**Kick-off: robotic lawn mower for contract gardens**

Our customer is a garden-service firm. It places mowers in clients' gardens for a monthly fee, owns them and repairs them from its vans. It needs 3,000 a year.

The mower works alone, day and night, inside boundary wires that are already laid. It must:

- keep a lawn of up to 1,000 m², cutting at least 220 mm wide and mowing 3 hours on a charge;
- cut at any height from 25 to 55 mm, set once per site;
- climb a 40 % slope;
- keep driving where the ground differs by 60 mm from one side of the machine to the other;
- notice an obstacle by touch, and stand a 150 N push on either side of its front;
- have a stop control on top that stands a 250 N blow, and bring the blade to rest within 2 s;
- keep hands and feet from the blade, to IEC 60335-2-107;
- live outdoors in sun and rain, to IP44.

It docks backwards into the firm's existing stations. These have two sprung contacts on the centre line, 108 and 141 mm above the ground, and supply 29.4 V at up to 5 A.

The van racks take 700 mm of length, 530 mm of width and 340 mm of height. One person lifts the mower in and out, so it may weigh 17 kg at most.

Blade, battery and drive tyres must each be changed on site in ten minutes with hand tools, without opening the space that holds the electronics. A wheel drive may go to the workshop, but the change should take less than an hour.

We have our own assembly hall, machine shop and moulding presses. Regular suppliers do sheet metal, castings, forgings, extrusions, rubber, springs, coatings, electronics and standard parts.

# The design

## What the slope and the lawn ask

I plan for 15.3 kg, or 150 N. A 40 % slope pulls back with 150 × 0.371 = 56 N, and I allow 14 N for rolling in grass. On two wheels of 120 mm radius that is 70 × 0.12 / 2 = 4.2 N m each. A 24 V, 24 W planetary gearmotor gives 4.7 N m rated and 9 N m peak at 36 rpm, or 27 m/min.

With a 250 mm cut, this sweeps 27 × 0.25 × 180 = about 1,200 m² in 3 hours, before overlap.

Other load cases:

- 300 N on one drive wheel dropping off a kerb, twice the whole weight
- 150 N of pull from both motors at peak (2 × 9 / 0.12)
- 100 N under one front wheel
- 50 N from a hand on a guard

## Letting the cutter follow the ground

| Choice | Options | Decision |
|---|---|---|
| Chassis | Rigid, on four wheels | Loses: a 60 mm twist lifts a wheel |
| | Drive unit with blade, front wheels on a rocking beam | Loses: blade tip is about 15 mm off the ground's slope |
| | Drive unit and cutting unit, joined by a roll pivot | Chosen: about 8 mm off |
| Blade | Small swinging knives | Loses: sticks and windfalls mean frequent changes |
| | Rigid four-point star | Chosen: eight edges that can be reground |
| Height | Motor | Loses: a motor and lead for one setting per site |
| | Screw and key | Chosen |

The tip errors follow from where the blade sits: 200 mm ahead of the drive axle, with the casters touching down at 298. Ground twist there is two thirds of that at the casters. At 60 mm over the 326 mm caster track, or 10.6°, a blade that rolls with the casters is 3.5° out; one that stays with the drive unit is 7° out.

The pivot rolls ±12°, which allows 326 × sin 12° = 68 mm. The casters stand beside the blade, so the machine stays short. They clear its circle by about 6 mm when they swing.

## The roll pivot is also the cable duct

A stainless tube, 30 mm outside and 24 inside, turns in two polymer bushes on the drive unit. Its bore passes the blade motor's plug. At peak the wheels' reaction bends it with 18 N m: 18,000 / 1,565 mm³ = 12 MPa.

A fin meets a rubber buffer at each end of the roll. I size the stops for 16 N m, which is 98 N at one caster. The fin touches the buffer 29.5 mm from the axis, which puts 16 / 0.0295 = 540 N on a buffer peg, or about 49 MPa at its root.

## Blade and height

A 100 W motor turns the 250 mm star directly at 3,000 rpm. It stands in a sealed cup that slides on two 12 mm posts. An M10 screw with 1.5 mm pitch moves it 45 mm in 30 turns, between 65 and 20 mm above the ground. A rubber bellows closes the gap to the deck.

## Sparing the gearbox shaft

The wheel's middle lies 54 mm outside the gearmotor's face. The shaft bears only 98 N, less than the kerb load. Each wheel therefore has its own axle, in a double-row bearing behind a lip seal. A D-bore slips over the motor shaft and passes torque only.

That flat is a tight spot. The pressure rises toward its edge, to 3 × 4,700 / (2.6² × 11.5) = 181 MPa at rated torque and 347 MPa at peak.

## Touching and stopping

At full speed the mower carries ½ × 15.3 × 0.45² = 1.6 J. Two springs of 3.2 N/mm, preloaded 3 mm, take 1.0 J over the bumper's 15 mm of travel. Rubber buffers and the braking wheels take the rest. The bumper hangs on two separate rods, so either end gives by itself, and magnets in the rods signal it.

The stop button's skirt lands on the lid after 3 mm. A 250 N blow then presses on about 250 mm² of skirt, at 1 MPa, and the switch is spared.

## Ways to the blade

- **Sides:** skirts end 36 mm above the ground, with three arches 26 mm wide that rise to 66 mm. Their inner faces are 77 mm from the blade circle, and a flat hand calls for 120 mm. So the arches need bars, and the skirts' lower edge and distance must be worked out anew; test probes must then show whether the sides are safe.
- **Behind:** a comb hangs between the wheels, 38 mm behind the drive axle, with slots of 8.7 to 9.9 mm, ending 17 mm above the ground. A flat hand under it calls for 120 mm from the teeth's rear edges to the blade. Right under the axle there would be 83; here there are 121, but 117 at the teeth's rounded feet. That is 3 mm short even before tolerances, so the comb must move back; how far has to be worked out. The tub's vent plug makes room for it and sits beside the battery, across from the main switch. The motors' 150 N on one tooth gives 150 × 54 / 431 = 19 MPa.
- **Corners by the wheels:** two finger guards.
- **Front:** the bumper, then a comb with gaps of about 30 mm.

## Energy, boards and leads

Fourteen cells give 25.9 V × 6.9 Ah = 179 Wh. Mowing takes 55 W × 3 h = 165 Wh. The battery plugs upward into the drive unit and carries the two charge contacts.

The main board lies in the sealed tub, the keypad board under the lid, and the boundary coils across the nose; the customer must name the laid wires' signal before reception can be tested. Blade and sensor leads run through the pivot, and the blade lead has a loop for the 45 mm stroke.

## Materials and processes at 3,000 a year

This volume carries moulds and die-casting dies; round and flat metal parts need none.

| Pieces | Material | Process | What it asks of the shape |
|---|---|---|---|
| Tub, lid, cowl, deck cover, tower cap, stop button | ASA | Injection moulding | Draft, even walls; stands sun |
| Deck, rear guard, wheel bodies, caster halves | PP-GF30 | Injection moulding | Ribs; bearing and bush seats cut afterwards |
| Motor cup, finger and caster guards | PA6-GF30 | Injection moulding | Draft, radii |
| Bumper, wheel discs, hub caps | PP | Injection moulding | Slides for the pin holes and snap barbs |
| Battery case, tray | PC-ABS V0 | Injection moulding, welded | Energy director |
| Tyres, bellows, buffers, grommet | EPDM | Rubber moulding | Parting line; stripped off cores |
| Arm, pivot housing, motor mounts | A380 | Die casting, bored | Stock in the seats |
| Axles and their washers, caster stems, rods, posts, pivot, height screw, charge contacts, rain electrodes | Stainless 303 or 304 | Turning | Steps and reliefs |
| Hub; height nut; guide bushes | 6061-T6; brass; acetal | Turning | Simple bores |
| Caster arms | Stainless 304 | Laser and bend | One thickness, one bend |
| Blade | Stainless 420 | Laser, hardened, ground | Flat star |
| Springs; boards; battery pad | Stainless 304; FR4; foam | Coiling; reflow soldering; die cutting | Plain coils and flat outlines |

Gearmotors, blade motor, cells, bearings, seals, switches, keypad, plugs and fasteners are bought.

## Build and repair

1. Fit the pivot housing, finger guards and drives to the tub from outside.
2. Build the cutting unit on the deck: arm with pivot, motor cup, bumper, casters, sensor board.
3. Push the pivot into its housing, fit its circlip and draw the leads through.
4. Close the deck, fit the main board, then the lid.
5. Add wheels, hub, blade, battery, rear guard and cowl.

The blade comes off with four screws and the battery with four. A drive tyre comes off with its disc's eight. For a wheel drive, the wheel and four mount screws come off outside, but the lid must be opened to unplug the motor.

## Check against the memo

| Target | Verdict |
|---|---|
| 1,000 m² | To be tested: depends on overlap |
| Cut 220 mm | Met: 250 |
| 3 h on a charge | To be tested: 165 of a new pack's 179 Wh; missed once it loses 8 % of its capacity; needs a third string of seven cells (268 Wh, about 0.4 kg more) and a larger case; the 103 Wh then spare must also feed the brakes, which draw current while they are open |
| 25 to 55 mm | Met: 20 to 65 |
| 40 % slope | To be tested, with turns and grip: a straight climb takes 4.2 of 4.7 N m at 15.3 kg, but (167 × 0.371 + 14) × 0.12 / 2 = 4.6 at 17 kg |
| 60 mm twist | Met: 68 |
| Obstacles felt by touch; 150 N on the front | Missed for low stones, and behind, where the mower docks without a touch sensor and needs one; else to be tested; the buffers stop on a deck rib |
| 250 N on the stop | Skirt at 1 MPa; lid to be tested |
| Blade at rest in 2 s | To be tested; estimate 1.4 s at rated torque |
| IEC 60335-2-107, IP44 | Missed for hands, which can reach the blade; all else, and the changed guards, to be tested |
| Sun | ASA stands it; outer parts of PP, PA6 and PC-ABS need UV-stabilised grades, not specified yet |
| Station contacts | Heights met: 108 and 141 mm; a full charge isn't shown: the blocking diodes take part of the 29.4 V, and their drop and the cells' share of 5 A must be worked out |
| 700 × 530 × 340 mm | Met as drawn: 632 × 480 × 300, casters turned outward; to be checked again once bumper and skirts have moved and the rear sensor is in |
| 17 kg | To be weighed again: 15.3 as drawn, about 15.7 with the third string; what all further changes add must stay within the other 1.3 |
| Service times | To be tested; blade, battery and tyres come off with the electronics closed |

Weak spots, all still open:

- There is no mechanical brake. Shorted motor windings let a stopped mower creep on a bank. Each drive motor needs a spring-applied brake that holds without current; room for it has to be found.
- The rear comb brushes humps over 17 mm high, at every cutting height. When the mower backs onto a 40 % bank, the wheels meet it with its foot 23 mm behind their axle. The ground then rises (46 − 23) × 0.4 = 9 mm under the comb's rear edge, and humps over 8 mm brush it there. The same holds when the mower drives forward up such a bank and its wheels leave the level: seen from the mower, the ground behind then rises just as steeply. The comb must give upward there, yet keep hands out; a way has to be found.
- The front comb stands only about 40 mm from the blade circle, leaves over 40 mm open beside each caster and relies on the bumper ahead of it. It needs closer, longer teeth across the whole front that stand 120 mm from the circle, with the bumper moved forward within the rack's 700 mm; they may flatten tall grass. That is 325 + 120 − 298 = 147 mm ahead of the casters' contact, where a 40 % bank, its foot 8 mm ahead of that contact, rises (147 − 8) × 0.4 = 56 mm, so the teeth must ride up over the ground without giving backward, and probes must show that no hand lifts them.
- Ahead of the casters the bumper's underside is 104 mm up, between them 67 mm. Lower stones pass under it unfelt and can break a caster guard or strike the front comb. The bumper must reach lower; how far, with the casters still swinging clear and the foot of a 40 % bank not felt as an obstacle, has to be worked out.
- At peak torque the flat in the wheel axle's D-bore may bed in: 347 MPa is above the yield strength of annealed 303. The axle needs a stronger steel, or the motor a lower peak.
- The screws of the drives, the wheel discs and the lid cut their threads in plastic, which limits how often they can be refitted. They need metal inserts, like the pivot housing's, in wider bosses.

These changes aren't yet in the model that follows. All hold up its release: brakes, guards, bumper and rear sensor for people's safety, axles for the drives' life, inserts for repeated repairs, the battery because its bay shapes the tub.

design.py (build123d, millimetres) builds the pieces and their assembly, and ends with product, the parts list, where each made piece names the folder of its shop programs. Its other words: bodies: what moves as one, the first standing still; joins: how the copies of a body hold; joints: a tree, each at 0 in the pose drawn; holds_by: the pair that keeps a setting, or hand, or load; lifted: off the floor for this move; stops: copies that meet at the end of a range; loops: pins that close a linkage; couples: gears, screws, belts and cables; rolls: how it runs on the floor; springs: their two ends; cables: drawn only; order: each copy with the way it comes from, and how far; show: about six seconds of the product at work; along: threaded on before the wire is fixed; yearly: how many are made in a year; spec: the ratings, loads, sizes and flows of such a product; drives: what moves each axis; tolerances: datums, sizes and fits that matter, by piece. Part 1 of 4:

FILE: design.py
"""Articulated robotic lawn mower: a drive unit on two lugged wheels, and a cutting unit on two casters that rolls on a hollow pivot."""

import math
from functools import cache

from build123d import *


# x points to the rear, the drive axle lies at x = 0, and the left side is -y. Housings are drawn where they stand, round pieces about their own axis.
CUT, KEEP = Mode.SUBTRACT, Mode.INTERSECT
WALL, THICK_WALL, DRAFT, RIB_DRAFT = 3, 4, 1.5, 0.6
COVE, THICK_COVE, ROOT, SEAT_ROUND = WALL / 2, THICK_WALL / 2, 1, 0.5  # inside radii of mouldings: between walls, at the roots of ribs, round a seat
PILOT, CLEAR, BOSS = 3.1, 4.4, 8  # for 3.9 mm screws in plastic
SMALL_PILOT, SMALL_CLEAR, SMALL_BOSS = 2.3, 3.3, 6  # for 2.9 mm screws
CLEAR_M3, CLEAR_M4, CLEAR_M5, CLEAR_M6 = 3.4, 4.5, 5.5, 6.6
CORD, CORD_INSET, CORD_GROOVE, CORD_DEPTH, LEDGE = 3.5, 2.85, 3.7, 2.3, 5.3  # housing seals of sponge rubber
RING_GROOVE, RING_DEPTH = 2.8, 1.5  # for 2 mm O-rings in a face
PANEL_RING, PANEL_GROOVE, PANEL_DEPTH = 1.5, 2, 1.15  # O-rings under the flanges of the switches and the vent
SEAL_T, SEAL_LIP, TERMINAL_T, TERMINAL_REACH = 1, 1.3, 0.8, 11  # bonded seals: ring and free lip; ring terminals
CLIP_GROOVE, CLIP_WIDTH = 9, 1.15  # DIN 6799 9
STOP_PIN_WALL, BUMPER_PIN_WALL = 0.6, 0.5  # spring pins ISO 8752 and ISO 13337
CONTACT_NUT = (5, 8, 2.5)  # thin nut ISO 4035 M5: thread, flats, height
INSERT_D, INSERT_LENGTH, INSERT_HOLE, INSERT_DEPTH, INSERT_BOSS = 8, 10, 7.4, 11, 14  # self-tapping inserts M5
BOARD, BOARD_CORNER = 1.6, 3

# Axes
AXLE_Z, BLADE_X, BLADE_Z, HEIGHT_STROKE = 120, -200, 65, 45
SWIVEL_X, SWIVEL_Y, TRAIL, CASTER_R, LIFT_DROP = -330, 163, 32, 43, 5
ROLL, BUMP_TRAVEL, STOP_TRAVEL = 12, 15, 3

# Cowl: ribs of (x, y, z) from the centre line outward, nose first. The points of a rib lie on the crown, the dome's ridge,
# the dome's foot, the top and the foot of the step, the shoulder, the foot of the vent panel, the sill's edge and the hem.
COWL_RIBS = [
    [(-411, 0, 95), (-410, 40, 95), (-408, 66, 95), (-405, 86, 95), (-402, 96, 95), (-398, 130, 95), (-394, 156, 95), (-389, 180, 95), (-383, 201, 95)],
    [(-409, 0, 188), (-408, 40, 188), (-406, 66, 187), (-403, 86, 186), (-400, 96, 180), (-395, 130, 179), (-389, 160, 178), (-380, 192, 177), (-366, 209, 95)],
    [(-384, 0, 208), (-381, 42, 208), (-377, 70, 207), (-373, 95, 205), (-370, 105, 199), (-366, 136, 199), (-360, 168, 199), (-353, 202, 198), (-348, 213, 95)],
    [(-362, 0, 217), (-358, 46, 216), (-352, 76, 214), (-348, 101, 212), (-346, 111, 206), (-342, 139, 205), (-337, 172, 204), (-330, 205, 203), (-326, 216, 95)],
    [(-290, 0, 266), (-288, 60, 261), (-286, 96, 229), (-284, 114, 226), (-282, 124, 220), (-278, 146, 219), (-291, 177, 211), (-304, 208, 203), (-290, 220, 95)],
    [(-235, 0, 289), (-235, 66, 284), (-240, 105, 238), (-244, 122, 234), (-248, 132, 228), (-262, 149, 223), (-226, 191, 136), (-252, 222, 127), (-250, 225, 95)],
    [(-170, 0, 300), (-170, 72, 294), (-172, 117, 251), (-174, 134, 247), (-176, 144, 241), (-180, 157, 238), (-182, 197, 137), (-192, 226, 129), (-190, 229, 95)],
    [(-82, 0, 299), (-87, 66, 294), (-106, 124, 263), (-112, 140, 258), (-117, 150, 251), (-123, 162, 248), (-140, 203, 138), (-134, 231, 131), (-146, 233, 95)],
    [(-69, 0, 277), (-74, 62, 276), (-101, 122, 240), (-108, 138, 232), (-113, 149, 226), (-120, 161, 222), (-135, 199, 124), (-129, 226, 122), (-135, 233, 95)],
    [(-63, 0, 95), (-68, 60, 95), (-96, 120, 95), (-103, 136, 95), (-108, 147, 95), (-115, 159, 95), (-132, 196, 95), (-127, 219, 95), (-126, 230, 95)]]
COWL_BLEND_ACROSS = [0.46, 0.27, 0.2, 0.3, 0.35, 8, 12, 6]  # under 1: a share of the facet; else mm
COWL_BLEND_ALONG = [[5] * 9, [8] * 9, [0.46] * 9, [0.46] * 5 + [5, 8, 10, 10], [0.46] * 5 + [5, 12, 16, 16], [0.46] * 9, [8] * 7 + [5, 5], [6] * 9]
COWL_HEM = [(-430, 168), (-357, 168, 7), (-337, 106, 8), (-50, 114.5)]  # lower edge, from the side
COWL_ARCH = [(66, 212, 3), (72, 170, 3), (126, 170, 4), (136, 220, 7), (172, 190, 40), (191, 134, 10), (194, 80)]  # opening for the drive unit, from the rear
VENT_COUNT, VENT_WIDTH, VENT_TOP, VENT_FOOT, VENT_TOP_STEP, VENT_FOOT_STEP = 6, 3, (-236, 210), (-212.5, 156), (8.5, 1.8), (9.1, 0.2)
VENT_PANEL, PANEL_SINK, PANEL_BEVEL = [(-220, 150, 3), (-152, 150, 3), (-135, 262), (-267, 262)], 2.5, 55  # the sunk field round the vents, from the side
COWL_SCREW, COWL_SEAT_Z = (-321, 165), 200
SILL_SCREW = (-190, 192)

# Deck
DECK_RIM, DECK_TOP, BELL_R, CUP_HOLE_R = 107, 150, 134, 37.5
CEILING, APRON_TOP = DECK_TOP - THICK_WALL, DECK_RIM + THICK_WALL
NOSE_X = -376
NOSE = [(NOSE_X, 140, 12), (-358, 166, 10), (-358, 190, 11), (-306, 190, 22), (-262, 104)]
HORN, HORN_Z = [(-388, 167.5), (-367, 167.5), (-367, 171.5), (-350, 171.5), (-350, 175), (-370, 175), (-370, 171), (-388, 171)], (117, 142)
SKIRT_Y, SKIRT_FLARE, SKIRT_FOOT, SKIRT_FRONT, SKIRT_REAR, SKIRT_STEP = 201, 1, 36, -259, -133, 4
ARCH_X, ARCH_PITCH, ARCH_WIDTH, ARCH_TOP = -197, 32.5, 26, 66
LABEL_AT, LABEL_SIZE = (-182, 88), (60, 36)
COMB_COUNT, COMB_PITCH, COMB_FOOT, COMB_WEB = 6, 34, 43, 52
FLUTE_COUNT, FLUTE_PITCH, FLUTE_FIRST = 15, 5.5, 38
GUIDE_Y, GUIDE_Z, GUIDE_FACE, SPIGOT, SPIGOT_R = 110, 134, -383, 23, 7
BUSH_D, BUSH_LENGTH, BUSH_FLANGE, ROD_D = 18, 45, 2, 12
SOCKET_TOP, POST_Y, LEAD_X, CUP_COLLAR, CROSS_RIB_X = 158, 54, -146, CEILING - 10, -290
STEM_COLLAR, STEM_CAP, GROMMET_D, GROMMET_HOLES = (19.6, 23, 4.5), 32, 24, [(-5, -3.5, 7), (-5, 4.2, 5)]
GROMMET_SLIT, ARM_NOTCH = 0.05, [(-76, 27), (-60, 27)]

# Deck cover and tower
COVER = [(-374, 139, 11), (-356, 165, 11), (-356, 188, 10), (-307, 188, 21), (-262, 93, 12), (-90, 93, 50)]
COVER_TOP, TOWER_TOP, TOWER_RIBS, TOWER_SEAL, TOWER_CORD = 186, 248, 8, (-1.8, 241.75), 4
TOWER = [(-247, 73, 28), (-124, 73, 28)]
HUMP, HUMP_TOP = [(-140, 35), (-100, 35, 12)], 222  # room for the cables' loop
COVER_SCREWS = [(-356, 62), (-304, 128), (-274, 66), (-108, 50)]
COVER_SEAT, CURB, COVER_VENT = DECK_TOP + CORD_DEPTH, (-0.5, 6.2), (-300, 0)  # the curb on the deck holds the seal; its faces, from the cover's outline inward
CAP_HEM, CAP_SHOULDER, CAP_TOP, CAP_NECK = 232, 254, 268, 284
HEM_WALL, HEM_LEAD_IN, HEM_ANGLE = 1.5, 5, 20  # the cap's mouth widens to ride over its seal

# Bumper
BUMPER_FACE, BUMPER_BOW, BUMPER_RIM, RIM_BOW, LIP_FACE = -448, 950, -426, 680, -434
BUMPER_Y, BUMPER_Z, LIP = 185, (104, 154), [(141, 112), (112, 67, 12)]
TONGUE_END, TONGUE_INSET, BOOT_FRONT, BOOT_LENGTH, BOOT_CREST, BOOT_FOLDS = -379, 1.5, -416, 39, 38, 3
# The bellows' lips are stretched onto their spigots, and the front one stands against ribs on the bumper's socket
BOOT_GRIP, BOOT_STOP_SPAN, BOOT_STOP_T, BOOT_STOP_PITCH = 0.5, 28, 2.2, 7
# The bumper hangs on a spring pin in the head of each rod, in a hole on the left and a slot on the right, so either end gives by itself
ROD_START, ROD_HEAD, BUMPER_PIN, PIN_X, PIN_FLOAT, ROD_SOCKET = -436.5, (16, 12.5), (5, 24), -431.5, 2, (20.8, 16.8)
BUMPER_BUFFER = (17, 9, 8)  # outside, grip on the rod, bore
WIDE_WASHER = 1.6

# Cutter and height setting
BLADE_R, BLADE_T, BLADE_TIP, BLADE_ROOT, BLADE_BEVEL, BLADE_LAND, BEVEL_LENGTH, BLADE_PCD, BLADE_PILOT = 125, 2, 8, 34, 25, 0.3, 70, 32, 16
CUP_FOOT, CUP_FLOOR, CUP_R, CUP_FLANGE, EYE_TOP, MOTOR_PCD, SPINDLE_D = 90, 94, 33.2, 205, 239, 38, 10
POST_TOP, LEAD_PITCH, LEAD_FOOT, NUT_D, NUT_LENGTH, EYE_D, MOTOR_PILOT = 246, 1.5, 149, 16, 18, 14, (22.1, 2.2)
EYE_BUSH = (ROD_D + 0.1, EYE_D, 15, 20, 1)  # bore, outside, length, flange, its thickness
HUB_BORE_FLOOR, HUB_RECESS, HUB_RECESS_D, HUB_GRUB_Z = 4, 17, 54, 9.5

# Casters: w runs outward from the wheel's middle plane
CASTER_HALF, CASTER_PLATE_R, CASTER_DRUM_R, CASTER_PCD, CASTER_BEARING_W = 24, 39.5, 35.5, 57, 10
CASTER_HOLES = SMALL_CLEAR + 0.3, SMALL_PILOT + 0.05  # outer half, inner half
ARM_T, ARM_BEND, ARM_W, ARM_TOP, ARM_WIDTH, ARM_TAIL, SPIGOT_HOLE = 4, 8, 30, 100, 27, 16, 10
ARM_LEG = [(-13.5, 74, 26), (11, 48.5, 3), (11, 38.5, 4), (32, 27, 12), (53, 38.5, 4), (53, 47.5, 4), (13.5, 74, 16)]  # from the swivel axis
GUARD_SCREW, GUARD_REACH, GUARD_HOOP, GUARD_HEIGHT, GUARD_LIP = 16.5, 76, 29, 11, (3, 1.8)
GUARD_PLATE = [(-GUARD_REACH, 5.5), (-24, 5.5, 14), (0, 20, 14), (19, 8, 10), (32, 4, 3)]

# Articulation
PIVOT_D, PIVOT_BORE, PIVOT_FRONT, PIVOT_REAR = 30, 24, -97, -11.5  # the bore passes an 8-way Mini-Fit plug
PIVOT_BUSH_D, PIVOT_BUSH_LENGTH, PIVOT_FLANGE_D, PIVOT_FLANGE, PIVOT_LEAD_IN = 34, 26, 42, 2, 1
PIVOT_END_D, RING_LEAD_IN, RAMP_ROUND = 28, 3.5, 2  # the end with the circlip's groove passes clear through the O-ring, and a lead-in of 15 deg to ISO 3601-2 follows it
ARM_CUP_X, ARM_CUP_BORE, ARM_RING, ARM_END, ARM_SCREWS = -116, 38.2, 42, -67.1, [(-136, 29), (-82, 29)]
ARM_BOSS_TOP, FIN, PEG, BUFFER_D, BUFFER_ORBIT = CEILING + INSERT_DEPTH + 2.5, 9, 10, 16, 32
HOUSING_FLANGE, HOUSING_BOSS, HOUSING_RING, HOUSING_SCREW_Y, HOUSING_SCREW_Z, FLANGE_T = (76, 68), 42.6, 46, 31, (-27, 19), 6

# Drive unit
BODY = [(-62, 155, 18), (138, 155, 26), (162, 112, 30), (168, 0, 500)]
SEAM, LEDGE_Z, TUB_FLOOR, TUB_STEP, TUB_STEP_X, TUB_DRAFT = 163, 158, 78, 100, 75, 1
FRONT_PAD, MOTOR_FACE, WEB_Y, WEB_SLANT, GUSSET_X = -57, 150, 25, 1.5, 34  # the webs slant to run through two posts of the board
LID_LUGS, LID_WELL = [(-67, 80), (-67, 128), (-43, 160), (43, 160), (100, 160)], (137, 112)
RIB_COUNT, RIB_PITCH = 6, 9
ROOF_Z, ROOF_R, BAND_R, BAND_Y, LID_DECK = 132, 126, 133, 72, 199
STOP_X, STOP_D, STOP_FLOOR, STOP_TOP, STOP_SLOPE = -10, 38, 243, 267, 6
KEYPAD_ANGLES, KEYPAD_Y, TAIL_X, TAIL_Y = (6, 38), 55, 70, -22
RAIN_X, RAIN_Y, RAIN_PAD = 136, 7, 1.5
FINGER_Y, FINGER_Z, FINGER_SCREW_Z, FINGER_LENGTH = 126, (79, 88), (98, 110), 70
VENT_PLUG, VENT_THREAD, MAIN_SWITCH, MAIN_SWITCH_TOP = (105, -88), 11, (105, 88), 32
FLOOR_RIBS, TUB_GATE_X = (62, 104), 18

# Rear guard: a comb behind the drive axle, from wheel to wheel, that keeps feet and hands from the blade and lets the mown grass through
TOOTH_COUNT, TOOTH_PITCH, TOOTH_T, TOOTH_ROOT, TOOTH_TIP, TOOTH_ROUND = 28, 12, 3.3, 28, 16, 4
TOOTH_FOOT, TOOTH_WEB = BLADE_Z - HEIGHT_STROKE - 3, 50  # the teeth end under the blade's lowest plane
REAR_X, REAR_FLANGE, REAR_SEAT, GATE_RELIEF = 38, (62, 332), TUB_FLOOR - WALL, 8  # a flat hand under the teeth stays 120 from the blade
REAR_SCREW, REAR_PEG, PEG_SIZE, PEG_PLAY, REAR_FLOAT, REAR_BOSS_TOP = (19, FLOOR_RIBS[1]), (REAR_X, FLOOR_RIBS[0]), (4, 4), 0.3, 0.5, 95

# Battery module
BATTERY_X, BATTERY_Y, BATTERY_Z, TRAY_REAR, TRAY_PANEL = (76.5, 179), 44, (70, 96, 157), 170, (96, 143, 74)
BATTERY_SCREWS, BATTERY_BOSS, BATTERY_PLUG_X, CONTACT_Z, CONTACT_HOLE = [(95, 54), (145, 54)], 11.5, 100, (108, 141), 5.3
CELL, CELL_PITCH, PACK_X, PACK_TOP, PAD_SIZE, PAD_CORNER = 18.2, 18.6, 122, 145, (36, 60, 12), 4
HORN_LEDGE, WELD_RIDGE, BURST_VENT, BURST_HOLE, BURST_DISC = 3.5, (1.5, 0.5), (100, -27), 10, 19  # the ridge's distance from the edge, and its height
PLUG_THREAD, SOCKET_THREAD, KEY_FLAT, SOCKET_Z, SOCKET_WELL = 16, 20, 1, 164, 32  # blind-mate pair, each keyed by a flat on its thread
TUB_HOLES = [(VENT_PLUG, TUB_STEP, 12.3), (MAIN_SWITCH, TUB_STEP, 16.3)]

# Wheels: z runs outward from the tyre's inner face
WHEEL_Y, TYRE_WIDTH, TREAD_R, RIM_R, DISC_R, LUG_COUNT = 178, 52, 115.5, 97, 102, 22
DISC_SCREWS, DISC_PCD, DISC_SEAT, WHEEL_TURN, CAP_HOLE_R, WHEEL_WEB = 8, 163, 48, 18, 27, 3.5
# The hub cap is centred in the disc by a skirt, and held by snap tabs that are slotted free of it
CAP_SKIRT_R, CAP_SKIRT, TAB_COUNT, TAB_WIDTH, TAB_T, TAB_LENGTH, TAB_SLOT, TAB_BARB, TAB_LAND = CAP_HOLE_R - 0.15, 3, 4, 8, 1, 6, 2, 0.4, 0.5
# Gearmotor (42 mm planetary: pilot 22 x 2, four M3 on 28, shaft 8 x 20 with a flat at 7) and axle, from the motor's face outward
MOUNT_BORE, MOUNT_PILOT, MOUNT_FLOOR, MOUNT_END = 40.01, 22.03, 4, 45.5  # 40 H7, for a 3203 and a seal 17 x 40 x 7
MOUNT_COLLAR, MOUNT_FLANGE, MOUNT_SCREW, MOUNT_RING = 10, 66, 26, 50
GEARMOTOR_PCD, WHEEL_BEARING_Z, WHEEL_BEARING_W, AXLE_START, AXLE_END, AXLE_PIN = 28, 17.5, 17.5, 8.5, 67, 51
AXLE_BORE, AXLE_FLAT, AXLE_BORE_DEPTH, AXLE_PILOT = 8.04, 3.02, 12, (7, -0.5, 15, 9.5)  # D-bore on the motor's shaft; its pilot's size, offset, depth and countersink

# Boards: middle, size and screws; plugs as (x, y) on the board
MAIN_AT, MAIN_SIZE, MAIN_SCREWS = (8, 0, 150), (110, 180), [(-48, 82), (48, 82), (48, 22), (-48, 46)]
SENSOR_AT, SENSOR_SIZE, SENSOR_SCREWS = (SWIVEL_X, 0, 156), (34, 300), [(10, 128), (-10, 26)]
KEYS_AT, KEYS_SIZE, KEYS_SCREWS = (RAIN_X, 0, 183), (42, 100), [(-15, 44), (15, 44)]
MAIN_WINDOW = (6, 0, 18, 46)  # the cables rise through it
# (x, y, ways, turn): upright on the main board, lying on the others
MAIN_PLUGS = {"battery": (46, 0, 6, 90), "left": (34, -56, 8, 90), "right": (34, 56, 8, 90), "blade": (-45, -20, 8, -90), "sensors": (-47, 20, 10, 90), "keys": (14, 81, 8, 0), "stop": (0, -81, 4, 0)}
SENSOR_PLUG, KEYS_PLUGS = (10, 0, 10, 90), {"main": (-14, -24, 8, -90), "rain": (0, -43, 2, 0)}
TAIL_SOCKET, TAIL_SOCKET_SIZE = (-16.5, -TAIL_Y, 10, -90), (15.2, 5.3, 1.9)  # for a flat tail of 1 mm pitch
POWER_PITCH, SIGNAL_PITCH, PLUG_HEIGHT, LOOP_Z = 4.2, 3, 18, 205  # the lid's leads lie in loops under its roof

# Turned pieces: (diameter, up to z), from z = 0
WHEEL_SEAT, CAP_SEAT, CAP_R = MOTOR_FACE + AXLE_END - WHEEL_Y, DISC_SEAT - 1, 31.5
WHEEL_AXLE = [(21, WHEEL_BEARING_Z - AXLE_START), (17, AXLE_END - AXLE_START), (10, AXLE_END - AXLE_START + 3.9)]
PIVOT_TUBE = [(PIVOT_D + 0.05, ARM_END - PIVOT_FRONT), (35, ARM_END - PIVOT_FRONT + 2), (PIVOT_D - 0.06, PIVOT_REAR - 0.5 - PIVOT_FRONT), (PIVOT_END_D, PIVOT_REAR + 6.5 - PIVOT_FRONT)]
PIVOT_GROOVE = PIVOT_REAR + PIVOT_FLANGE + 0.2 - PIVOT_FRONT
CASTER_STEM = [(9.9, ARM_T), (20, ARM_T + 3), (ROD_D - 0.05, 77)]
STEM_GROOVE = DECK_TOP + LIFT_DROP - (ARM_TOP - ARM_T)
CASTER_AXLE = [(8, 34.5), (12, 43.5), (20, 47.5), (9.9, 51)]
CASTER_AXLE_W = ARM_W - CASTER_AXLE[2][1]
BUMPER_ROD = [ROD_HEAD, (ROD_D - 0.05, 112)]
BUMPER_SEAT, ROD_END, ROD_GROOVE = ROD_START + ROD_HEAD[1], ROD_START + BUMPER_ROD[1][1], GUIDE_FACE + BUSH_LENGTH - ROD_START
GUIDE_POST = [(ROD_D, POST_TOP - DECK_TOP)]
HEIGHT_NUT = [(20, 2), (NUT_D + 0.08, 2 + NUT_LENGTH)]
NUT_LOW = CUP_FLANGE - HEIGHT_STROKE - HEIGHT_NUT[0][1] - LEAD_FOOT
HEIGHT_SCREW = [(7.9, NUT_LOW + 1.5), (10, NUT_LOW + HEIGHT_STROKE + HEIGHT_NUT[-1][1]), (14, 109), (16, 112.5), (11.95, 144)]
LEAD_RING_Z, KEY_AF, KEY_DEPTH, STOP_PIN = 123, 6, 7, (3, 16)
BLADE_HUB = [(BLADE_PILOT - 0.1, BLADE_T), (46, 14), (60, 22.5)]
AXLE_WASHER = [(22, 4)]
CHARGE_CONTACT = [(5, 12.5), (15, 16.5)]
RAIN_ELECTRODE = [(4, 13.5), (8, 15.5)]
BUMPER_SPRING, STOP_SPRING = (16, 1.6, GUIDE_FACE - BUSH_FLANGE - BUMPER_SEAT), (27, 1.3, 17)  # outside, wire, fitted length
GUIDE_BUSH, BUSH_BORE = [(22, BUSH_FLANGE), (BUSH_D + 0.08, BUSH_FLANGE + BUSH_LENGTH)], 12.3
AXLE_THREAD, CASTER_THREAD, END_THREAD, POST_THREAD, COUNTERSINK_M6, MAGNET_SEAT, HUB_BORE = 12, 9.5, 10.5, 11, 13.44, (8.1, 10), SPINDLE_D + 0.02
# Grooves: (diameter, from z, to z)
PIVOT_CLIP = (26.6, PIVOT_GROOVE, PIVOT_GROOVE + 1.6)  # DIN 471 28
BEARING_END = WHEEL_BEARING_Z + WHEEL_BEARING_W
BEARING_CLIP, MOUNT_CLIP = (16.2, BEARING_END - AXLE_START, BEARING_END - AXLE_START + 1.1), (42.5, BEARING_END, BEARING_END + 1.85)  # DIN 471 17, DIN 472 40
ROD_CLIP, STEM_CLIP = ((CLIP_GROOVE, z, z + CLIP_WIDTH) for z in (ROD_GROOVE, STEM_GROOVE))
LEAD_RELIEF, LEAD_RING = (7.8, HEIGHT_SCREW[1][1] - 3, HEIGHT_SCREW[1][1]), (9.9, LEAD_RING_Z - 1, LEAD_RING_Z + 1)
STOP_PIN_Z, CASTER_SEAT = NUT_LOW - STOP_PIN[0] / 2, 21.92
EDGE, STOCK = 0.5, 0.6  # chamfer on turned corners; what a cored bore is under its size


# Sketches and features


def hand_of(points):
    """1 if the outline runs counter-clockwise, else -1."""
    return 1 if sum(a[0] * b[1] - a[1] * b[0] for a, b in zip(points, points[1:] + points[:1])) > 0 else -1


def outline(points, plane=Plane.XZ):
    """A closed sketch through (u, v) or (u, v, corner radius)."""
    with BuildSketch(plane) as sketch:
        Polygon(*[p[:2] for p in points[::hand_of(points)]], align=None)
        for u, v, radius in (p for p in points if len(p) > 2 and p[2]):
            fillet(sketch.vertices().sort_by_distance((u, v, 0))[0], radius)
    return sketch.sketch


def both(half):
    """A whole outline from its half at v >= 0."""
    return [*half, *[(p[0], -p[1], *p[2:]) for p in half[::-1] if p[1]]]


def across(half):
    """A whole outline from its half at u > 0."""
    return [*half, *[(-p[0], *p[1:]) for p in half[::-1]]]


def oblong(u0, u1, v0, v1, radius=0):
    return [(u0, v0, radius), (u1, v0, radius), (u1, v1, radius), (u0, v1, radius)]


def square(side, radius=0, u=0, v=0):
    return oblong(u - side / 2, u + side / 2, v - side / 2, v + side / 2, radius)


def pairs(*spots):
    """Each spot on the left and on the right."""
    return [(x, side * y, *rest) for x, y, *rest in spots for side in (-1, 1)]


def ring_of(diameter, count, first=0, x=0):
    turns = [math.radians(first + 360 * k / count) for k in range(count)]
    return [(x + diameter / 2 * math.cos(a), diameter / 2 * math.sin(a)) for a in turns]


def shifted(at, spots):
    return [(at[0] + x, at[1] + y) for x, y in spots]


def lean(height, angle):
    return height * math.tan(math.radians(angle))


def inset(points, depth):
    """The outline moved inward by depth."""
    corners, hand, out = [Vector(p[:2]) for p in points], hand_of(points), []
    for k, p in enumerate(corners):
        before, after = (p - corners[k - 1]).normalized(), (corners[(k + 1) % len(corners)] - p).normalized()
        moved = p + Vector(0, 0, hand).cross(before + after) * (depth / (1 + before.dot(after)))
        radius = points[k][2] if len(points[k]) > 2 else 0
        out.append((moved.X, moved.Y, radius and max(radius - math.copysign(1, before.cross(after).Z * hand) * depth, 1.5)))
    return out


def slab(points, start, end, angle=DRAFT, plane=Plane.XY, mode=Mode.ADD):
    """The outline at start, extruded to end and narrowing by its draft."""
    way = math.copysign(1, end - start)
    with BuildPart() as block:
        extrude(outline([(u, way * v, *radius) for u, v, *radius in points], Plane.XY), abs(end - start))
        if angle:
            draft(block.faces().sort_by(Axis.Z)[1:-1], Plane.XY, angle)
    return add(Plane(plane.offset(start).origin, plane.x_dir, plane.z_dir * way) * block.part, mode=mode)


def posts(spots, root, tip, diameter, angle=RIB_DRAFT, plane=Plane.XY, mode=Mode.ADD):
    """Round bosses (or holes) from root to tip, with their diameter at the tip."""
    height, way = abs(tip - root), 0 if tip > root else 180
    with Locations(*[plane.location * Location((u, v, root), (way, 0, 0)) for u, v in spots]):
        if angle:
            return Cone(diameter / 2 + lean(height, angle), diameter / 2, height, align=(Align.CENTER, Align.CENTER, Align.MIN), mode=mode)
        return Cylinder(diameter / 2, height, align=(Align.CENTER, Align.CENTER, Align.MIN), mode=mode)


def holes(spots, start, end, diameter, angle=0, plane=Plane.XY):
    return posts(spots, start, end, diameter, angle, plane, CUT)


def cored(spots, mouth, floor, diameter=PILOT, plane=Plane.XY, mode=CUT):
    """Holes that a drafted pin leaves, with their diameter at the mouth."""
    return posts(spots, mouth, floor, diameter - 2 * lean(abs(floor - mouth), RIB_DRAFT), RIB_DRAFT, plane, mode)


def inside_corners(body, where=lambda middle: True):
    """The sharp inside edges of a builder's part, chosen by their middles."""
    sides = {}
    for face in body.faces():
        for edge in face.edges().filter_by(lambda edge: edge.length > 0.01 and where(edge @ 0.5)):
            sides.setdefault(edge, []).append((face.normal_at(edge @ 0.5), edge % 0.5))
    return [edge for edge, ((normal, way), *others) in sides.items() if others and normal.cross(way).dot(others[0][0]) > 0.2]


def level(*heights):
    return lambda middle: any(abs(middle.Z - z) < 0.01 for z in heights)


def rooted(spots, face, tip, diameter, angle=RIB_DRAFT, radius=COVE, plane=Plane.XY):
    """Round bosses that rise from a face in a radius, with their diameter at the tip."""
    height = abs(tip - face)
    root = diameter / 2 + lean(height, angle)
    with BuildPart(mode=Mode.PRIVATE) as boss:
        spun([(0, -0.5), (root + radius + 0.1, -0.5), (root + radius + 0.1, 0), (root, 0, radius), (diameter / 2, height), (0, height)])
    return add([plane.location * Location((u, v, face), (0 if tip > face else 180, 0, 0)) * boss.part for u, v in spots])


def spun(points, mode=Mode.ADD, x=0):
    """The (radius, z) outline revolved about the upright axis at x."""
    return revolve(outline(points, Plane.XZ.shift_origin((x, 0, 0))), Axis((x, 0, 0), (0, 0, 1)), mode=mode)


def groove(inner, outer, z0, z1, x=0):
    return spun(oblong(inner / 2, outer / 2, z0, z1), CUT, x)


def shaft_profile(steps):
    """(radius, z) along a stepped shaft, with a chamfer on each outer corner."""
    points, start, sizes = [], 0, [0, *(d for d, _ in steps), 0]
    for k, (d, end) in enumerate(steps):
        points += [(d / 2 - EDGE, start), (d / 2, start + EDGE)] if sizes[k] < d else [(d / 2, start)]
        points += [(d / 2, end - EDGE), (d / 2 - EDGE, end)] if sizes[k + 2] < d else [(d / 2, end)]
        start = end
    return points


def shaft(steps):
    return spun([(0, 0), *shaft_profile(steps), (0, steps[-1][1])])


def necked(diameter, z0, z1):
    """A groove round a shaft."""
    return groove(diameter, diameter + 8, z0, z1)


def stud_relief(steps):
    """The relief at the shoulder of a shaft whose first step is a thread."""
    size, shoulder = steps[0]
    return 0.75 * size, shoulder - 2, shoulder


def drilled(diameter, start, end, angle=118, x=0):
    """A blind hole along the axis that ends in the drill's point."""
    tip = end + math.copysign(lean(diameter / 2, 90 - angle / 2), end - start)
    return spun([(0, start), (diameter / 2, start), (diameter / 2, end), (0, tip)], CUT, x)


def tapped(size, pitch, start, end):
    """A blind thread along the axis, with the tap drill three pitches deeper."""
    holes(AXIS, start, end, size)
    drilled(round(size - pitch, 1), start, end + math.copysign(3 * pitch, end - start))


def seal_groove(points, face, floor):
    with BuildSketch(Plane.XY.offset(face)) as channel:
        add(outline(inset(points, CORD_INSET - CORD_GROOVE / 2), Plane.XY))
        add(outline(inset(points, CORD_INSET + CORD_GROOVE / 2), Plane.XY), mode=CUT)
    extrude(channel.sketch, floor - face, mode=CUT)


def flatted(diameter, flat, z0, z1, x=0, mode=Mode.ADD):
    """A round with one flat, which lies so far from the axis toward +x."""
    with BuildSketch(Plane.XY.offset(z0).shift_origin((x, 0, z0))) as section:
        Circle(diameter / 2)
        split(bisect_by=Plane.YZ.offset(flat), keep=Keep.BOTTOM)
    return extrude(section.sketch, z1 - z0, mode=mode)


def facing(x, y, z, way, x_dir=None):
    """A place whose z points along way."""
    return Plane((x, y, z), x_dir=x_dir or ((0, 1, 0) if abs(way[0]) > 0.5 else (1, 0, 0)), z_dir=way).location


AXIS = [(0, 0)]
UP, DOWN, FORE, AFT, LEFT, RIGHT = (0, 0, 1), (0, 0, -1), (-1, 0, 0), (1, 0, 0), (0, -1, 0), (0, 1, 0)
HOUSING_SCREWS, MOUNT_SCREWS = across([(HOUSING_SCREW_Y, z) for z in HOUSING_SCREW_Z]), across(pairs((MOUNT_SCREW, MOUNT_SCREW)))
REAR_SCREWS = shifted((REAR_X, 0), across(pairs(REAR_SCREW)))
BUMPER_YAW = math.degrees(math.atan(BUMP_TRAVEL / (2 * GUIDE_Y)))
BUFFER_ANGLE = math.radians(ROLL) + math.asin((FIN + BUFFER_D) / 2 / BUFFER_ORBIT)
BUFFERS = [(side * BUFFER_ORBIT * math.sin(BUFFER_ANGLE), -BUFFER_ORBIT * math.cos(BUFFER_ANGLE)) for side in (-1, 1)]
SKIRT_PLANE = Plane((0, -SKIRT_Y - lean(DECK_RIM, SKIRT_FLARE), 0), x_dir=AFT, z_dir=(0, -1, lean(1, SKIRT_FLARE)))
GUIDES = [(side * GUIDE_Y, GUIDE_Z) for side in (-1, 1)]
POSTS, SWIVEL_SPOTS, EYES, NUT_SPOT = pairs((BLADE_X, POST_Y)), pairs((SWIVEL_X, SWIVEL_Y)), pairs((0, POST_Y)), [(LEAD_X - BLADE_X, 0)]


# Cutting unit


def blended(line, blends):
    """Control points of a polyline whose corners are blended."""
    out = [line[0]]
    for a, p, b, blend in zip(line, line[1:], line[2:], blends):
        before, after = (p + (q - p) * (blend if blend < 1 else min(blend / (q - p).length, 0.46)) for q in (a, b))
        out += [before, p, after]
    return out + [line[-1]]


def spans(count):
    """Facets and blends in turn, as slices of a blended line."""
    return [slice(k // 2 * 3 + k % 2, k // 2 * 3 + 2 * (k % 2) + 2) for k in range((count - 2) // 3 * 2 + 1)]


@cache
def cowl_body(depth=0.0):
    """The cowl as a solid that stands on its hem, with its skin moved inward by depth."""
    ribs = [[Vector(x, -y, z) for x, y, z in rib[:0:-1]] + [Vector(p) for p in rib] for rib in COWL_RIBS]
    rows, columns = len(ribs), len(ribs[0])

    def moved(i, j):
        p, steps = ribs[i][j], [(1, 0), (0, 1), (-1, 0), (0, -1)]
        ways = [ribs[i + a][j + b] - p for a, b in steps if 0 <= i + a < rows and 0 <= j + b < columns]
        if len(ways) == 4:
            normals = [u.cross(v).normalized() for u, v in zip(ways, ways[1:] + ways[:1])]
        else:
            normals = [way.cross(Vector(UP)).normalized() for way in ways if not way.Z]
            normals = [n if n.dot(p - Vector(BLADE_X, 0, 0)) > 0 else -n for n in normals]
        mean = sum(normals, Vector()).normalized()
        return p - mean * (depth * len(normals) / sum(mean.dot(n) for n in normals))

    cage = [[moved(i, j) for j in range(columns)] for i in range(rows)]
    lines = [blended([rib[j] for rib in cage], [b[abs(j - columns // 2)] for b in COWL_BLEND_ALONG]) for j in range(columns)]
    net = [blended(list(rib), COWL_BLEND_ACROSS[:0:-1] + COWL_BLEND_ACROSS) for rib in zip(*lines)]
    skin = [Face.make_bezier_surface([rib[wide] for rib in net[long]]) for long in spans(len(net)) for wide in spans(len(net[0]))]
    hem = [e for face in skin for e in face.edges() if e.position_at(0.5).Z < COWL_RIBS[0][0][2] + 0.01]
    return Solid(Shell([*skin, Face(Wire(hem))]))


@cache
def cowl_openings():
    """All that lies under the cowl's lower edge, and the arch at its rear."""
    with BuildPart() as openings:
        slab([*COWL_HEM, (-50, 50), (-430, 50)], -300, 300, 0, Plane.XZ)
        slab(across(COWL_ARCH), -146, -50, 0, Plane.YZ)
    return openings.part


def cowl_bosses():
    with BuildPart() as bosses:
        posts(pairs(COWL_SCREW), 220, COWL_SEAT_Z - WALL, 15, DRAFT)
        posts([(LEAD_X, 0)], 305, CAP_NECK, 22, DRAFT)
        posts(pairs(SILL_SCREW), 170, APRON_TOP, BOSS - 0.5)
    return bosses.part


def cowl_holes():
    with BuildPart() as cores:
        posts(pairs(COWL_SCREW), 220, COWL_SEAT_Z, 10, DRAFT)
        posts(pairs(COWL_SCREW), COWL_SEAT_Z, COWL_SEAT_Z - 5, CLEAR, 0)
        posts([(LEAD_X, 0)], 305, CAP_NECK + WALL, 17, DRAFT)
        posts([(LEAD_X, 0)], CAP_NECK + WALL, CAP_NECK - 2, 13, 0)
        cored(pairs(SILL_SCREW), APRON_TOP - 1, 135, PILOT + 0.1, mode=Mode.ADD)
        add(cowl_vents())
    return cores.part


def cowl_vents():
    with BuildPart() as vents:
        with BuildSketch(Plane.XZ.offset(140), Plane.XZ.offset(-205)):
            for k in range(VENT_COUNT):
                top, foot = Vector(VENT_TOP) + Vector(VENT_TOP_STEP) * k, Vector(VENT_FOOT) + Vector(VENT_FOOT_STEP) * k
                SlotCenterPoint((top + foot) / 2, top, VENT_WIDTH)
        extrude(amount=65)
    return vents.part


def vent_plane():
    """The plane of the left vent panel, facing outward."""
    top, foot, back = (Vector(x, -y, z) for x, y, z in (COWL_RIBS[6][5], COWL_RIBS[5][6], COWL_RIBS[7][6]))
    return Plane(foot, x_dir=back - foot, z_dir=(foot - top).cross(back - foot))


def vent_fields(depth):
    """What is taken off the cowl's flanks to sink the vents, grown by depth."""
    plane = vent_plane()
    corners = [plane.to_local_coords(Axis((x, 0, z), LEFT).intersect(plane)) for x, z, *_ in VENT_PANEL]
    floor = [(p.X, p.Y, *corner[2:]) for p, corner in zip(corners, VENT_PANEL)]
    rings = [(-PANEL_SINK - depth, depth * lean(1, 45 - PANEL_BEVEL / 2)), (PANEL_SINK, lean(2 * PANEL_SINK, PANEL_BEVEL) + depth / math.cos(math.radians(PANEL_BEVEL)))]
    with BuildPart() as fields:
        loft([outline(inset(floor, -grown), plane.offset(level)) for level, grown in rings], ruled=True)
        mirror(about=Plane.XZ)
    return fields.part


def make_cowl():
    with BuildPart() as room:
        add(cowl_body(WALL))
        add([cowl_bosses(), vent_fields(WALL)], mode=CUT)
        add(cowl_openings())
    with BuildPart() as cowl:
        add(cowl_body())
        add(vent_fields(0), mode=CUT)
        add(room.part, mode=CUT)
        fillet(inside_corners(cowl, lambda middle: any(math.dist((middle.X, middle.Y), spot) < 12 for spot in [(LEAD_X, 0), *pairs(COWL_SCREW)])), COVE)
        add(cowl_holes(), mode=CUT)
    return cowl.part


def deck_side():
    """The left apron, with its arched skirt, wheel arch and flutes, and the horn that stands behind the bumper's tongue."""
    with BuildPart() as side:
        slab(oblong(SKIRT_FRONT - 8, SKIRT_REAR, -SKIRT_Y - 1, -100, 3), DECK_RIM, APRON_TOP)
        with BuildSketch(SKIRT_PLANE):
            front = [(SKIRT_FRONT - SKIRT_STEP, APRON_TOP - 0.5), (SKIRT_FRONT - SKIRT_STEP, COMB_WEB + 1, 1.5), (SKIRT_FRONT, COMB_WEB + 1), (SKIRT_FRONT, SKIRT_FOOT, 4)]
            add(outline([*front, (SKIRT_REAR + 4, SKIRT_FOOT), (SKIRT_REAR, APRON_TOP - 0.5)], Plane.XY))
            with Locations((ARCH_X, ARCH_TOP - 30)), GridLocations(ARCH_PITCH, 0, 3, 1):
                SlotOverall(60, ARCH_WIDTH, rotation=90, mode=CUT)
        extrude(amount=THICK_WALL, taper=3)
        slab(oblong(SKIRT_REAR - 5, SKIRT_REAR - 1, -SKIRT_Y - 2.6, -178), DECK_RIM + 1, SKIRT_FOOT + 1, RIB_DRAFT)
        for x in (ARCH_X - ARCH_PITCH / 2, ARCH_X + ARCH_PITCH / 2):  # ribs behind the legs
            slab(oblong(x - 1.9, x + 1.9, -SKIRT_Y - 2.6, -SKIRT_Y + 7), DECK_RIM + 1, SKIRT_FOOT + 1, RIB_DRAFT)
        fillet(inside_corners(side, lambda middle: SKIRT_FOOT + 2 < middle.Z < DECK_RIM + 0.1 and SKIRT_FRONT < middle.X < SKIRT_REAR - 3.5), ROOT)
        slab(oblong(ARCH_X + ARCH_PITCH + ARCH_WIDTH / 2 + 0.5, SKIRT_REAR + 7, SKIRT_FOOT + 0.3, SKIRT_FOOT + 4.6, 1.8), 0, THICK_WALL + 3, 3, SKIRT_PLANE)
        (x, z), (width, height) = LABEL_AT, LABEL_SIZE
        slab(oblong(x - width / 2, x + width / 2, z - height / 2, z + height / 2, 2), THICK_WALL + 0.5, THICK_WALL - 0.4, 10, SKIRT_PLANE, CUT)
        middle, foot = TRAIL + CASTER_R + 6, THICK_WALL / 2 + COVE + 0.1
        arch = outline([(middle + r, *rest) for r, *rest in across([(1.4, COMB_WEB), (THICK_WALL / 2, DECK_RIM, COVE), (foot, DECK_RIM), (foot, DECK_RIM + 1)])], Plane.XZ)
        revolve(Location((SWIVEL_X, -SWIVEL_Y, 0), (0, 0, -29)) * arch, Axis((SWIVEL_X, -SWIVEL_Y, 0), UP), 63)
        wall = BELL_R - lean(THICK_WALL, DRAFT)
        cove = outline([(wall - 1, APRON_TOP - 1), (wall + COVE + 0.1, APRON_TOP - 1), (wall + COVE + 0.1, APRON_TOP), (wall, APRON_TOP, COVE), (wall - lean(2, DRAFT), APRON_TOP + 2), (wall - 1, APRON_TOP + 2)], Plane.XZ)
        revolve(Location((BLADE_X, 0, 0), (0, 0, -119)) * cove, Axis((BLADE_X, 0, 0), UP), 58)  # between apron and bell
        slab([(x, -y) for x, y in HORN], *HORN_Z, RIB_DRAFT)
    with BuildPart() as flute:
        slab(oblong(BELL_R - 3, BELL_R + 2.5, -2.2, 2.2), DECK_RIM, DECK_TOP - 4, 1.5)
    with BuildPart() as fluted:
        add(side.part)
        with Locations((BLADE_X, 0, 0)), PolarLocations(0, FLUTE_COUNT, -FLUTE_FIRST, -FLUTE_COUNT * FLUTE_PITCH):
            add(flute.part)
    return fluted.part


def deck_ribs():
    """What hangs under the deck's top: ribs and bosses."""
    with BuildPart() as spoke:
        slab(oblong(62, BELL_R - 3, -1.3, 1.3), CEILING + 1, CEILING - 16, RIB_DRAFT)
    with BuildPart() as ribs:
        with Locations(*[Location((BLADE_X, 0, 0), (0, 0, a)) for a in (-150, -114, -90, -55, 55, 90, 114, 150, 180)]):
            add(spoke.part)
        slab(oblong(GUIDE_FACE + BUSH_LENGTH - 4.5, GUIDE_FACE + BUSH_LENGTH - 0.5, -SWIVEL_Y, SWIVEL_Y), CEILING + 1, DECK_RIM + 3, RIB_DRAFT)
        slab(oblong(CROSS_RIB_X, CROSS_RIB_X + 3, -GUIDE_Y - 12, GUIDE_Y + 12), CEILING + 1, DECK_RIM + 3, RIB_DRAFT)
        for y, z in GUIDES:  # they back the cross rib where the bumper's buffers land, square to the nose's rear wall
            slab(oblong(0, 19, -1.4, 1.4), CEILING + 1, z - 12, RIB_DRAFT, Plane(Location((CROSS_RIB_X + 1.5, y, 0), (0, 0, math.copysign(27, y)))))
        for y in (-SWIVEL_Y, SWIVEL_Y):
            slab(oblong(-357, -294.5, y - 1.4, y + 1.4), CEILING + 1, DECK_RIM + 3, RIB_DRAFT)
        for y in (-40, 40):
            slab(oblong(NOSE_X + 3, CROSS_RIB_X + 1.5, y - 1.3, y + 1.3), CEILING + 1, DECK_RIM + 12, RIB_DRAFT)
            slab(oblong(LEAD_X - 12, BLADE_X + BELL_R - 9, y - 1.3, y + 1.3), CEILING + 1, CEILING - 16, RIB_DRAFT)
        posts(SWIVEL_SPOTS, CEILING + 1, DECK_TOP - BUSH_LENGTH, BUSH_D + 6)
        posts(pairs(*COVER_SCREWS), CEILING + 1, DECK_TOP - 17, BOSS)
        posts([(BLADE_X, 0)], CEILING + 1, CUP_COLLAR, 2 * CUP_HOLE_R + 6)
        comb_teeth(DECK_RIM)
    return ribs.part


def comb_teeth(foot):
    for y in ((k - (COMB_COUNT - 1) / 2) * COMB_PITCH for k in range(COMB_COUNT)):
        slab(oblong(NOSE_X + 1.5, NOSE_X + 12, y - 2.2, y + 2.2), CEILING + 1, foot, RIB_DRAFT)


def deck_comb():
    """The arched web and its teeth, where they hang under the nose."""
    half = COMB_PITCH * (COMB_COUNT - 1) / 2
    with BuildPart() as comb:
        slab(oblong(NOSE_X + 0.1, NOSE_X + THICK_WALL - 0.1, -half - 7, half + 7), DECK_RIM + 0.5, COMB_WEB, RIB_DRAFT)
        holes([(k * COMB_PITCH - half + COMB_PITCH / 2, COMB_WEB) for k in range(COMB_COUNT - 1)], NOSE_X - 1, NOSE_X + 5, COMB_PITCH - 8, plane=Plane.YZ)
        comb_teeth(COMB_FOOT)
        split(bisect_by=Plane.XY.offset(DECK_RIM), keep=Keep.BOTTOM)
        fillet(inside_corners(comb, lambda middle: middle.Z > COMB_WEB + 1), ROOT)
    return comb.part

def deck_curb():
    """The cover's seat: a curb with the seal's groove, and pads at the screws."""
    plan, (outer, inner) = both(COVER), CURB
    with BuildPart() as curb:
        slab(inset(plan, outer), DECK_TOP, COVER_SEAT)
        slab(inset(plan, inner), COVER_SEAT, DECK_TOP, mode=CUT)
        seal_groove(plan, COVER_SEAT, DECK_TOP)
        posts(pairs(*COVER_SCREWS), DECK_TOP, COVER_SEAT, BOSS + 1, DRAFT)
    return curb.part


def guide_cores(mode=CUT):
    return cored(GUIDES, GUIDE_FACE, NOSE_X + 6, BUSH_D - STOCK, Plane.YZ, mode)


def arm_notch(mode=CUT):
    return slab(both(ARM_NOTCH), DECK_RIM, CEILING, 3, mode=mode)


def deck_moulding():
    side, ribs = deck_side(), deck_ribs()
    with BuildPart() as room:
        slab(inset(both(NOSE), THICK_WALL), DECK_RIM, CEILING)
        posts([(BLADE_X, 0)], DECK_RIM, CEILING, 2 * (BELL_R - THICK_WALL - lean(CEILING - DECK_RIM, DRAFT)), DRAFT)
        fillet(inside_corners(room), THICK_WALL)
        fillet(room.edges().group_by(Axis.Z)[-1], THICK_COVE)
    with BuildPart() as sides:
        add([side, mirror(side, Plane.XZ, mode=Mode.PRIVATE)])
        add(room.part, mode=CUT)
    with BuildPart() as deck:
        slab(both(NOSE), DECK_RIM, DECK_TOP)
        posts([(BLADE_X, 0)], DECK_RIM, DECK_TOP, 2 * (BELL_R - lean(DECK_TOP - DECK_RIM, DRAFT)), DRAFT)
        add(room.part, mode=CUT)
        add(ribs)
        for y, z in GUIDES:
            slab(square(SPIGOT + 0.3, SPIGOT_R, y, z), NOSE_X + 2, GUIDE_FACE, 1, Plane.YZ)
        fillet(inside_corners(deck, lambda middle: middle.Z > DECK_RIM + 4), ROOT)
        add([sides.part, deck_comb()])
        arm_notch()
        holes(pairs(ARM_SCREWS[1]), CEILING - THICK_WALL, CEILING, INSERT_BOSS + 0.6, DRAFT)  # clears the corners of the arm's flange
        posts([(ARM_CUP_X, 0)], CEILING + 1, CEILING - 4, ARM_CUP_BORE - 0.5, DRAFT)  # the arm's pilot
        holes([(ARM_CUP_X, 0)], CEILING - 4, CEILING, ARM_CUP_BORE - 7, DRAFT)
        guide_cores()
        holes([(BLADE_X, 0)], DECK_TOP, CUP_COLLAR, 2 * CUP_HOLE_R, DRAFT)
        rooted(POSTS, DECK_TOP, SOCKET_TOP, ROD_D + 6)
        holes(POSTS, SOCKET_TOP, DECK_TOP, ROD_D + 0.3, RIB_DRAFT)
        bore, outside, height = STEM_COLLAR
        posts(SWIVEL_SPOTS, DECK_TOP - 1, DECK_TOP + height, outside)
        holes(SWIVEL_SPOTS, DECK_TOP + height, DECK_TOP, bore, RIB_DRAFT)
        cored(SWIVEL_SPOTS, DECK_TOP, DECK_TOP - BUSH_LENGTH, BUSH_D - STOCK)
        rooted([(LEAD_X, 0)], DECK_TOP, LEAD_FOOT + 5.5, 14)
        holes([(LEAD_X, 0)], LEAD_FOOT + 5.5, LEAD_FOOT, 8.2, RIB_DRAFT)
        holes(POSTS, DECK_TOP, CEILING, CLEAR_M5)
        rooted(pairs(*ARM_SCREWS), DECK_TOP, ARM_BOSS_TOP, INSERT_BOSS - 0.5)
        cored(pairs(*ARM_SCREWS), CEILING, CEILING + INSERT_DEPTH, INSERT_HOLE)
        holes([(ARM_CUP_X, 0)], DECK_TOP, CEILING, GROMMET_D, 3)
        add(deck_curb())
        cored(pairs(*COVER_SCREWS), COVER_SEAT, DECK_TOP - 14.5)
        holes(pairs(SILL_SCREW), APRON_TOP, DECK_RIM, CLEAR)
        board = shifted(SENSOR_AT, pairs(*SENSOR_SCREWS))
        rooted(board, DECK_TOP, SENSOR_AT[2], SMALL_BOSS, radius=ROOT)
        cored(board, SENSOR_AT[2], CEILING + 1, SMALL_PILOT)
    return deck.part


def make_deck():
    """The seats of the four bushes are reamed after moulding."""
    with BuildPart() as deck:
        add(deck_moulding())
        holes(GUIDES, GUIDE_FACE, GUIDE_FACE + BUSH_LENGTH, BUSH_D, plane=Plane.YZ)
        holes(SWIVEL_SPOTS, DECK_TOP - BUSH_LENGTH, DECK_TOP, BUSH_D)
    return deck.part


def make_deck_cover():
    plan, wells, rib, ceiling, flange = both(COVER), pairs(*COVER_SCREWS), (TOWER_TOP - COVER_TOP) / TOWER_RIBS, COVER_TOP - WALL, COVER_SEAT + 3.5
    with BuildPart() as room:
        slab(inset(plan, LEDGE + WALL), DECK_TOP, ceiling)
        fillet(room.edges().group_by(Axis.Z)[-1], COVE)
        slab(inset(both(HUMP), WALL), ceiling, HUMP_TOP - WALL)
        fillet(room.edges().group_by(Axis.Z)[-1], COVE)
        slab(inset(both(TOWER), -2.2), ceiling, TOWER_TOP, 4.2)
    with BuildPart() as cover:
        slab(inset(plan, LEDGE), COVER_SEAT, COVER_TOP)
        fillet(cover.edges().group_by(Axis.Z)[-1], 3.5)
        slab(plan, COVER_SEAT, flange)
        for k in range(TOWER_RIBS):
            slab(inset(both(TOWER), -0.6 * (TOWER_RIBS - k)), COVER_TOP + k * rib, COVER_TOP + (k + 1) * rib, 0.8)
        slab(both(HUMP), COVER_TOP, HUMP_TOP)
        fillet(inside_corners(cover, level(flange, COVER_TOP)), COVE)
        slab(inset(plan, CURB[1] + 0.3), COVER_SEAT, DECK_TOP + 0.4, 10)  # pilot inside the deck's curb
        add(room.part, mode=CUT)
        rooted(wells, ceiling, COVER_SEAT, 13.5, 1)
        holes(wells, COVER_TOP, COVER_SEAT + WALL, 9, 1)
        holes(wells, COVER_SEAT + WALL, COVER_SEAT, CLEAR)
        holes([COVER_VENT], COVER_TOP, ceiling, 12.3)
        rooted(pairs(COWL_SCREW), COVER_TOP, COWL_SEAT_Z - WALL, BOSS + 0.5)
        cored(pairs(COWL_SCREW), COWL_SEAT_Z - WALL, COVER_TOP - 0.5)
    return cover.part


def make_tower_cap():
    plan = inset(both(TOWER), -6.3)
    with BuildPart() as cap:
        for depth, mode in ((0, Mode.ADD), (WALL, CUT)):
            shoulder = inset(plan, depth + 0.6)
            rings = [(inset(plan, depth), CAP_HEM), (shoulder, CAP_SHOULDER - depth * 0.4), (inset(shoulder, 12 - depth * 0.6), CAP_TOP - depth)]
            loft([outline(points, Plane.XY.offset(z)) for points, z in rings], ruled=True, mode=mode)
        fillet(inside_corners(cap, level(CAP_TOP - WALL)), COVE)
        fillet(inside_corners(cap, level(CAP_SHOULDER - WALL * 0.4)), WALL)
        slab(inset(plan, HEM_WALL), CAP_HEM, CAP_HEM + HEM_LEAD_IN, HEM_ANGLE, mode=CUT)
        rooted(POSTS, CAP_TOP - WALL, EYE_TOP + 2, ROD_D + 6)
        holes(POSTS, EYE_TOP + 2, POST_TOP, ROD_D + 0.3, RIB_DRAFT)
        holes(POSTS, CAP_TOP, POST_TOP + THICK_WALL, 11.5, 1)
        holes(POSTS, POST_TOP, POST_TOP + THICK_WALL, CLEAR_M5)
        fillet(inside_corners(cap, level(POST_TOP, POST_TOP + THICK_WALL)), SEAT_ROUND)
        rooted([(LEAD_X, 0)], CAP_TOP, CAP_NECK, 18)
        rooted([(LEAD_X, 0)], CAP_TOP - WALL, LEAD_FOOT + HEIGHT_SCREW[3][1] + 0.5, 18)
        holes([(LEAD_X, 0)], CAP_TOP - 8, CAP_NECK, ROD_D + 0.15, RIB_DRAFT)
    return cap.part


def bowed(x, radius, mode):
    """An upright cylinder whose front lies at x."""
    return posts([(x + radius, 0)], 40, 180, 2 * radius, 0, mode=mode)


def bumper_block(section, face, depth, edge):
    with BuildPart() as block:
        slab(inset(section, depth), BUMPER_RIM + 32, face - 3, 1, Plane.YZ)
        bowed(face + depth, BUMPER_BOW - depth, KEEP)
        fillet(block.faces().sort_by(Axis.X)[0].edges(), edge - depth)
    return block.part


def pin_cores(foot=BUMPER_Z[0] - 1):
    """The hole and the slot for the rods' pins, and the windows under them."""
    size, length = BUMPER_PIN
    with BuildPart() as cores:
        for width, z0, z1 in ((size + 0.2, GUIDE_Z - length, GUIDE_Z + length / 2 + 1), (size + 1, foot, GUIDE_Z - length)):
            with BuildSketch(Plane.XY.offset(z0)):
                with Locations((PIN_X, -GUIDE_Y)):
                    Circle(width / 2)
                with Locations((PIN_X, GUIDE_Y)):
                    SlotCenterToCenter(2 * PIN_FLOAT, width, rotation=90)
            extrude(amount=z1 - z0)
    return cores.part


def make_bumper():
    bar, lip = across([(BUMPER_Y, BUMPER_Z[0], 10), (BUMPER_Y, BUMPER_Z[1], 9)]), across(LIP[::-1])
    lip = [(y, z + 14 * (not r), r[0] if r else 9) for y, z, *r in lip]
    with BuildPart() as room:
        add([bumper_block(bar, BUMPER_FACE, WALL, 7), bumper_block(lip, LIP_FACE, WALL, 6)])
        for y in (-150, -70, -24, 24, 70, 150):
            slab(oblong(y - 1.2, y + 1.2, BUMPER_Z[0] - 45 * (abs(y) < 100), BUMPER_Z[1]), BUMPER_FACE, BUMPER_RIM + 32, RIB_DRAFT, Plane.YZ, CUT)
    with BuildPart() as bosses:
        width, height = ROD_SOCKET
        for y, z in GUIDES:
            slab(square(SPIGOT + 0.7, SPIGOT_R, y, z), BUMPER_FACE + 4, BOOT_FRONT + 6, RIB_DRAFT, Plane.YZ)
            for middle in (z - BOOT_STOP_PITCH / 2, z + BOOT_STOP_PITCH / 2):
                slab(oblong(y - BOOT_STOP_SPAN / 2, y + BOOT_STOP_SPAN / 2, middle - BOOT_STOP_T / 2, middle + BOOT_STOP_T / 2), BUMPER_FACE + 4, BOOT_FRONT, RIB_DRAFT, Plane.YZ)
            slab(oblong(y - width / 2, y + width / 2, z - height / 2, z + height / 2, SPIGOT_R), BOOT_FRONT + 6, BUMPER_FACE + 4, RIB_DRAFT, Plane.YZ, CUT)
        bowed(BUMPER_FACE + WALL / 2, BUMPER_BOW, KEEP)
        for side in (-1, 1):
            flank = BUMPER_Y - TONGUE_INSET
            slab(oblong(side * flank, side * (flank - WALL), *HORN_Z), BUMPER_RIM + 14, TONGUE_END, RIB_DRAFT, Plane.YZ)
            slab(oblong(side * (flank - 1), side * (flank - WALL - 0.2), HORN_Z[0] - 0.2, HORN_Z[1] + 0.2), BUMPER_RIM - 1.5, BUMPER_RIM + 14, RIB_DRAFT, Plane.YZ)
    with BuildPart() as bumper:
        add([bumper_block(bar, BUMPER_FACE, 0, 7), bumper_block(lip, LIP_FACE, 0, 6)])
        add(room.part, mode=CUT)
        bowed(BUMPER_RIM, RIM_BOW, CUT)
        add(bosses.part)
        add(pin_cores(), mode=CUT)
    return bumper.part


def boot_body(depth, grip=0):
    fold, root = (BOOT_LENGTH - 12) / BOOT_FOLDS / 2, SPIGOT + 3.6
    rings = [(root, 0), *[(BOOT_CREST if k % 2 else root, 6 + k * fold) for k in range(2 * BOOT_FOLDS + 1)], (root, BOOT_LENGTH)]
    depths = [depth + grip] * 2 + [depth] * (2 * BOOT_FOLDS - 1) + [depth + grip] * 2
    with BuildPart() as body:
        loft([outline(square(side - 2 * deep, SPIGOT_R + 1.8 - deep), Plane.XY.offset(z)) for (side, z), deep in zip(rings, depths)], ruled=True)
    return body.part


def make_bumper_bellows():
    with BuildPart() as boot:
        add(boot_body(0))
        add(boot_body(1.8, BOOT_GRIP), mode=CUT)
    return boot.part


def magnet_seat(top):
    diameter, depth = MAGNET_SEAT
    holes(AXIS, top, top - depth, diameter)


def make_bumper_rod():
    with BuildPart() as rod:
        shaft(BUMPER_ROD)
        necked(*ROD_CLIP)
        magnet_seat(BUMPER_ROD[-1][1])
        holes([(0, PIN_X - ROD_START)], -ROD_HEAD[0], ROD_HEAD[0], BUMPER_PIN[0], plane=Plane.XZ)
    return rod.part


def make_bumper_buffer():
    """z from the rod's end."""
    (outside, grip, bore), nose = BUMPER_BUFFER, CROSS_RIB_X - BUMP_TRAVEL - ROD_END
    with BuildPart() as buffer:
        spun([(ROD_D / 2 - 0.3, -grip), (outside / 2, -grip), (outside / 2 - 0.5, nose, 1), (bore / 2, nose), (bore / 2, 0), (ROD_D / 2 - 0.3, 0)])
    return buffer.part


def make_guide_bush():
    with BuildPart() as bush:
        spun([(BUSH_BORE / 2, EDGE), (BUSH_BORE / 2 + EDGE, 0), *shaft_profile(GUIDE_BUSH), (BUSH_BORE / 2, GUIDE_BUSH[-1][1])])
    return bush.part
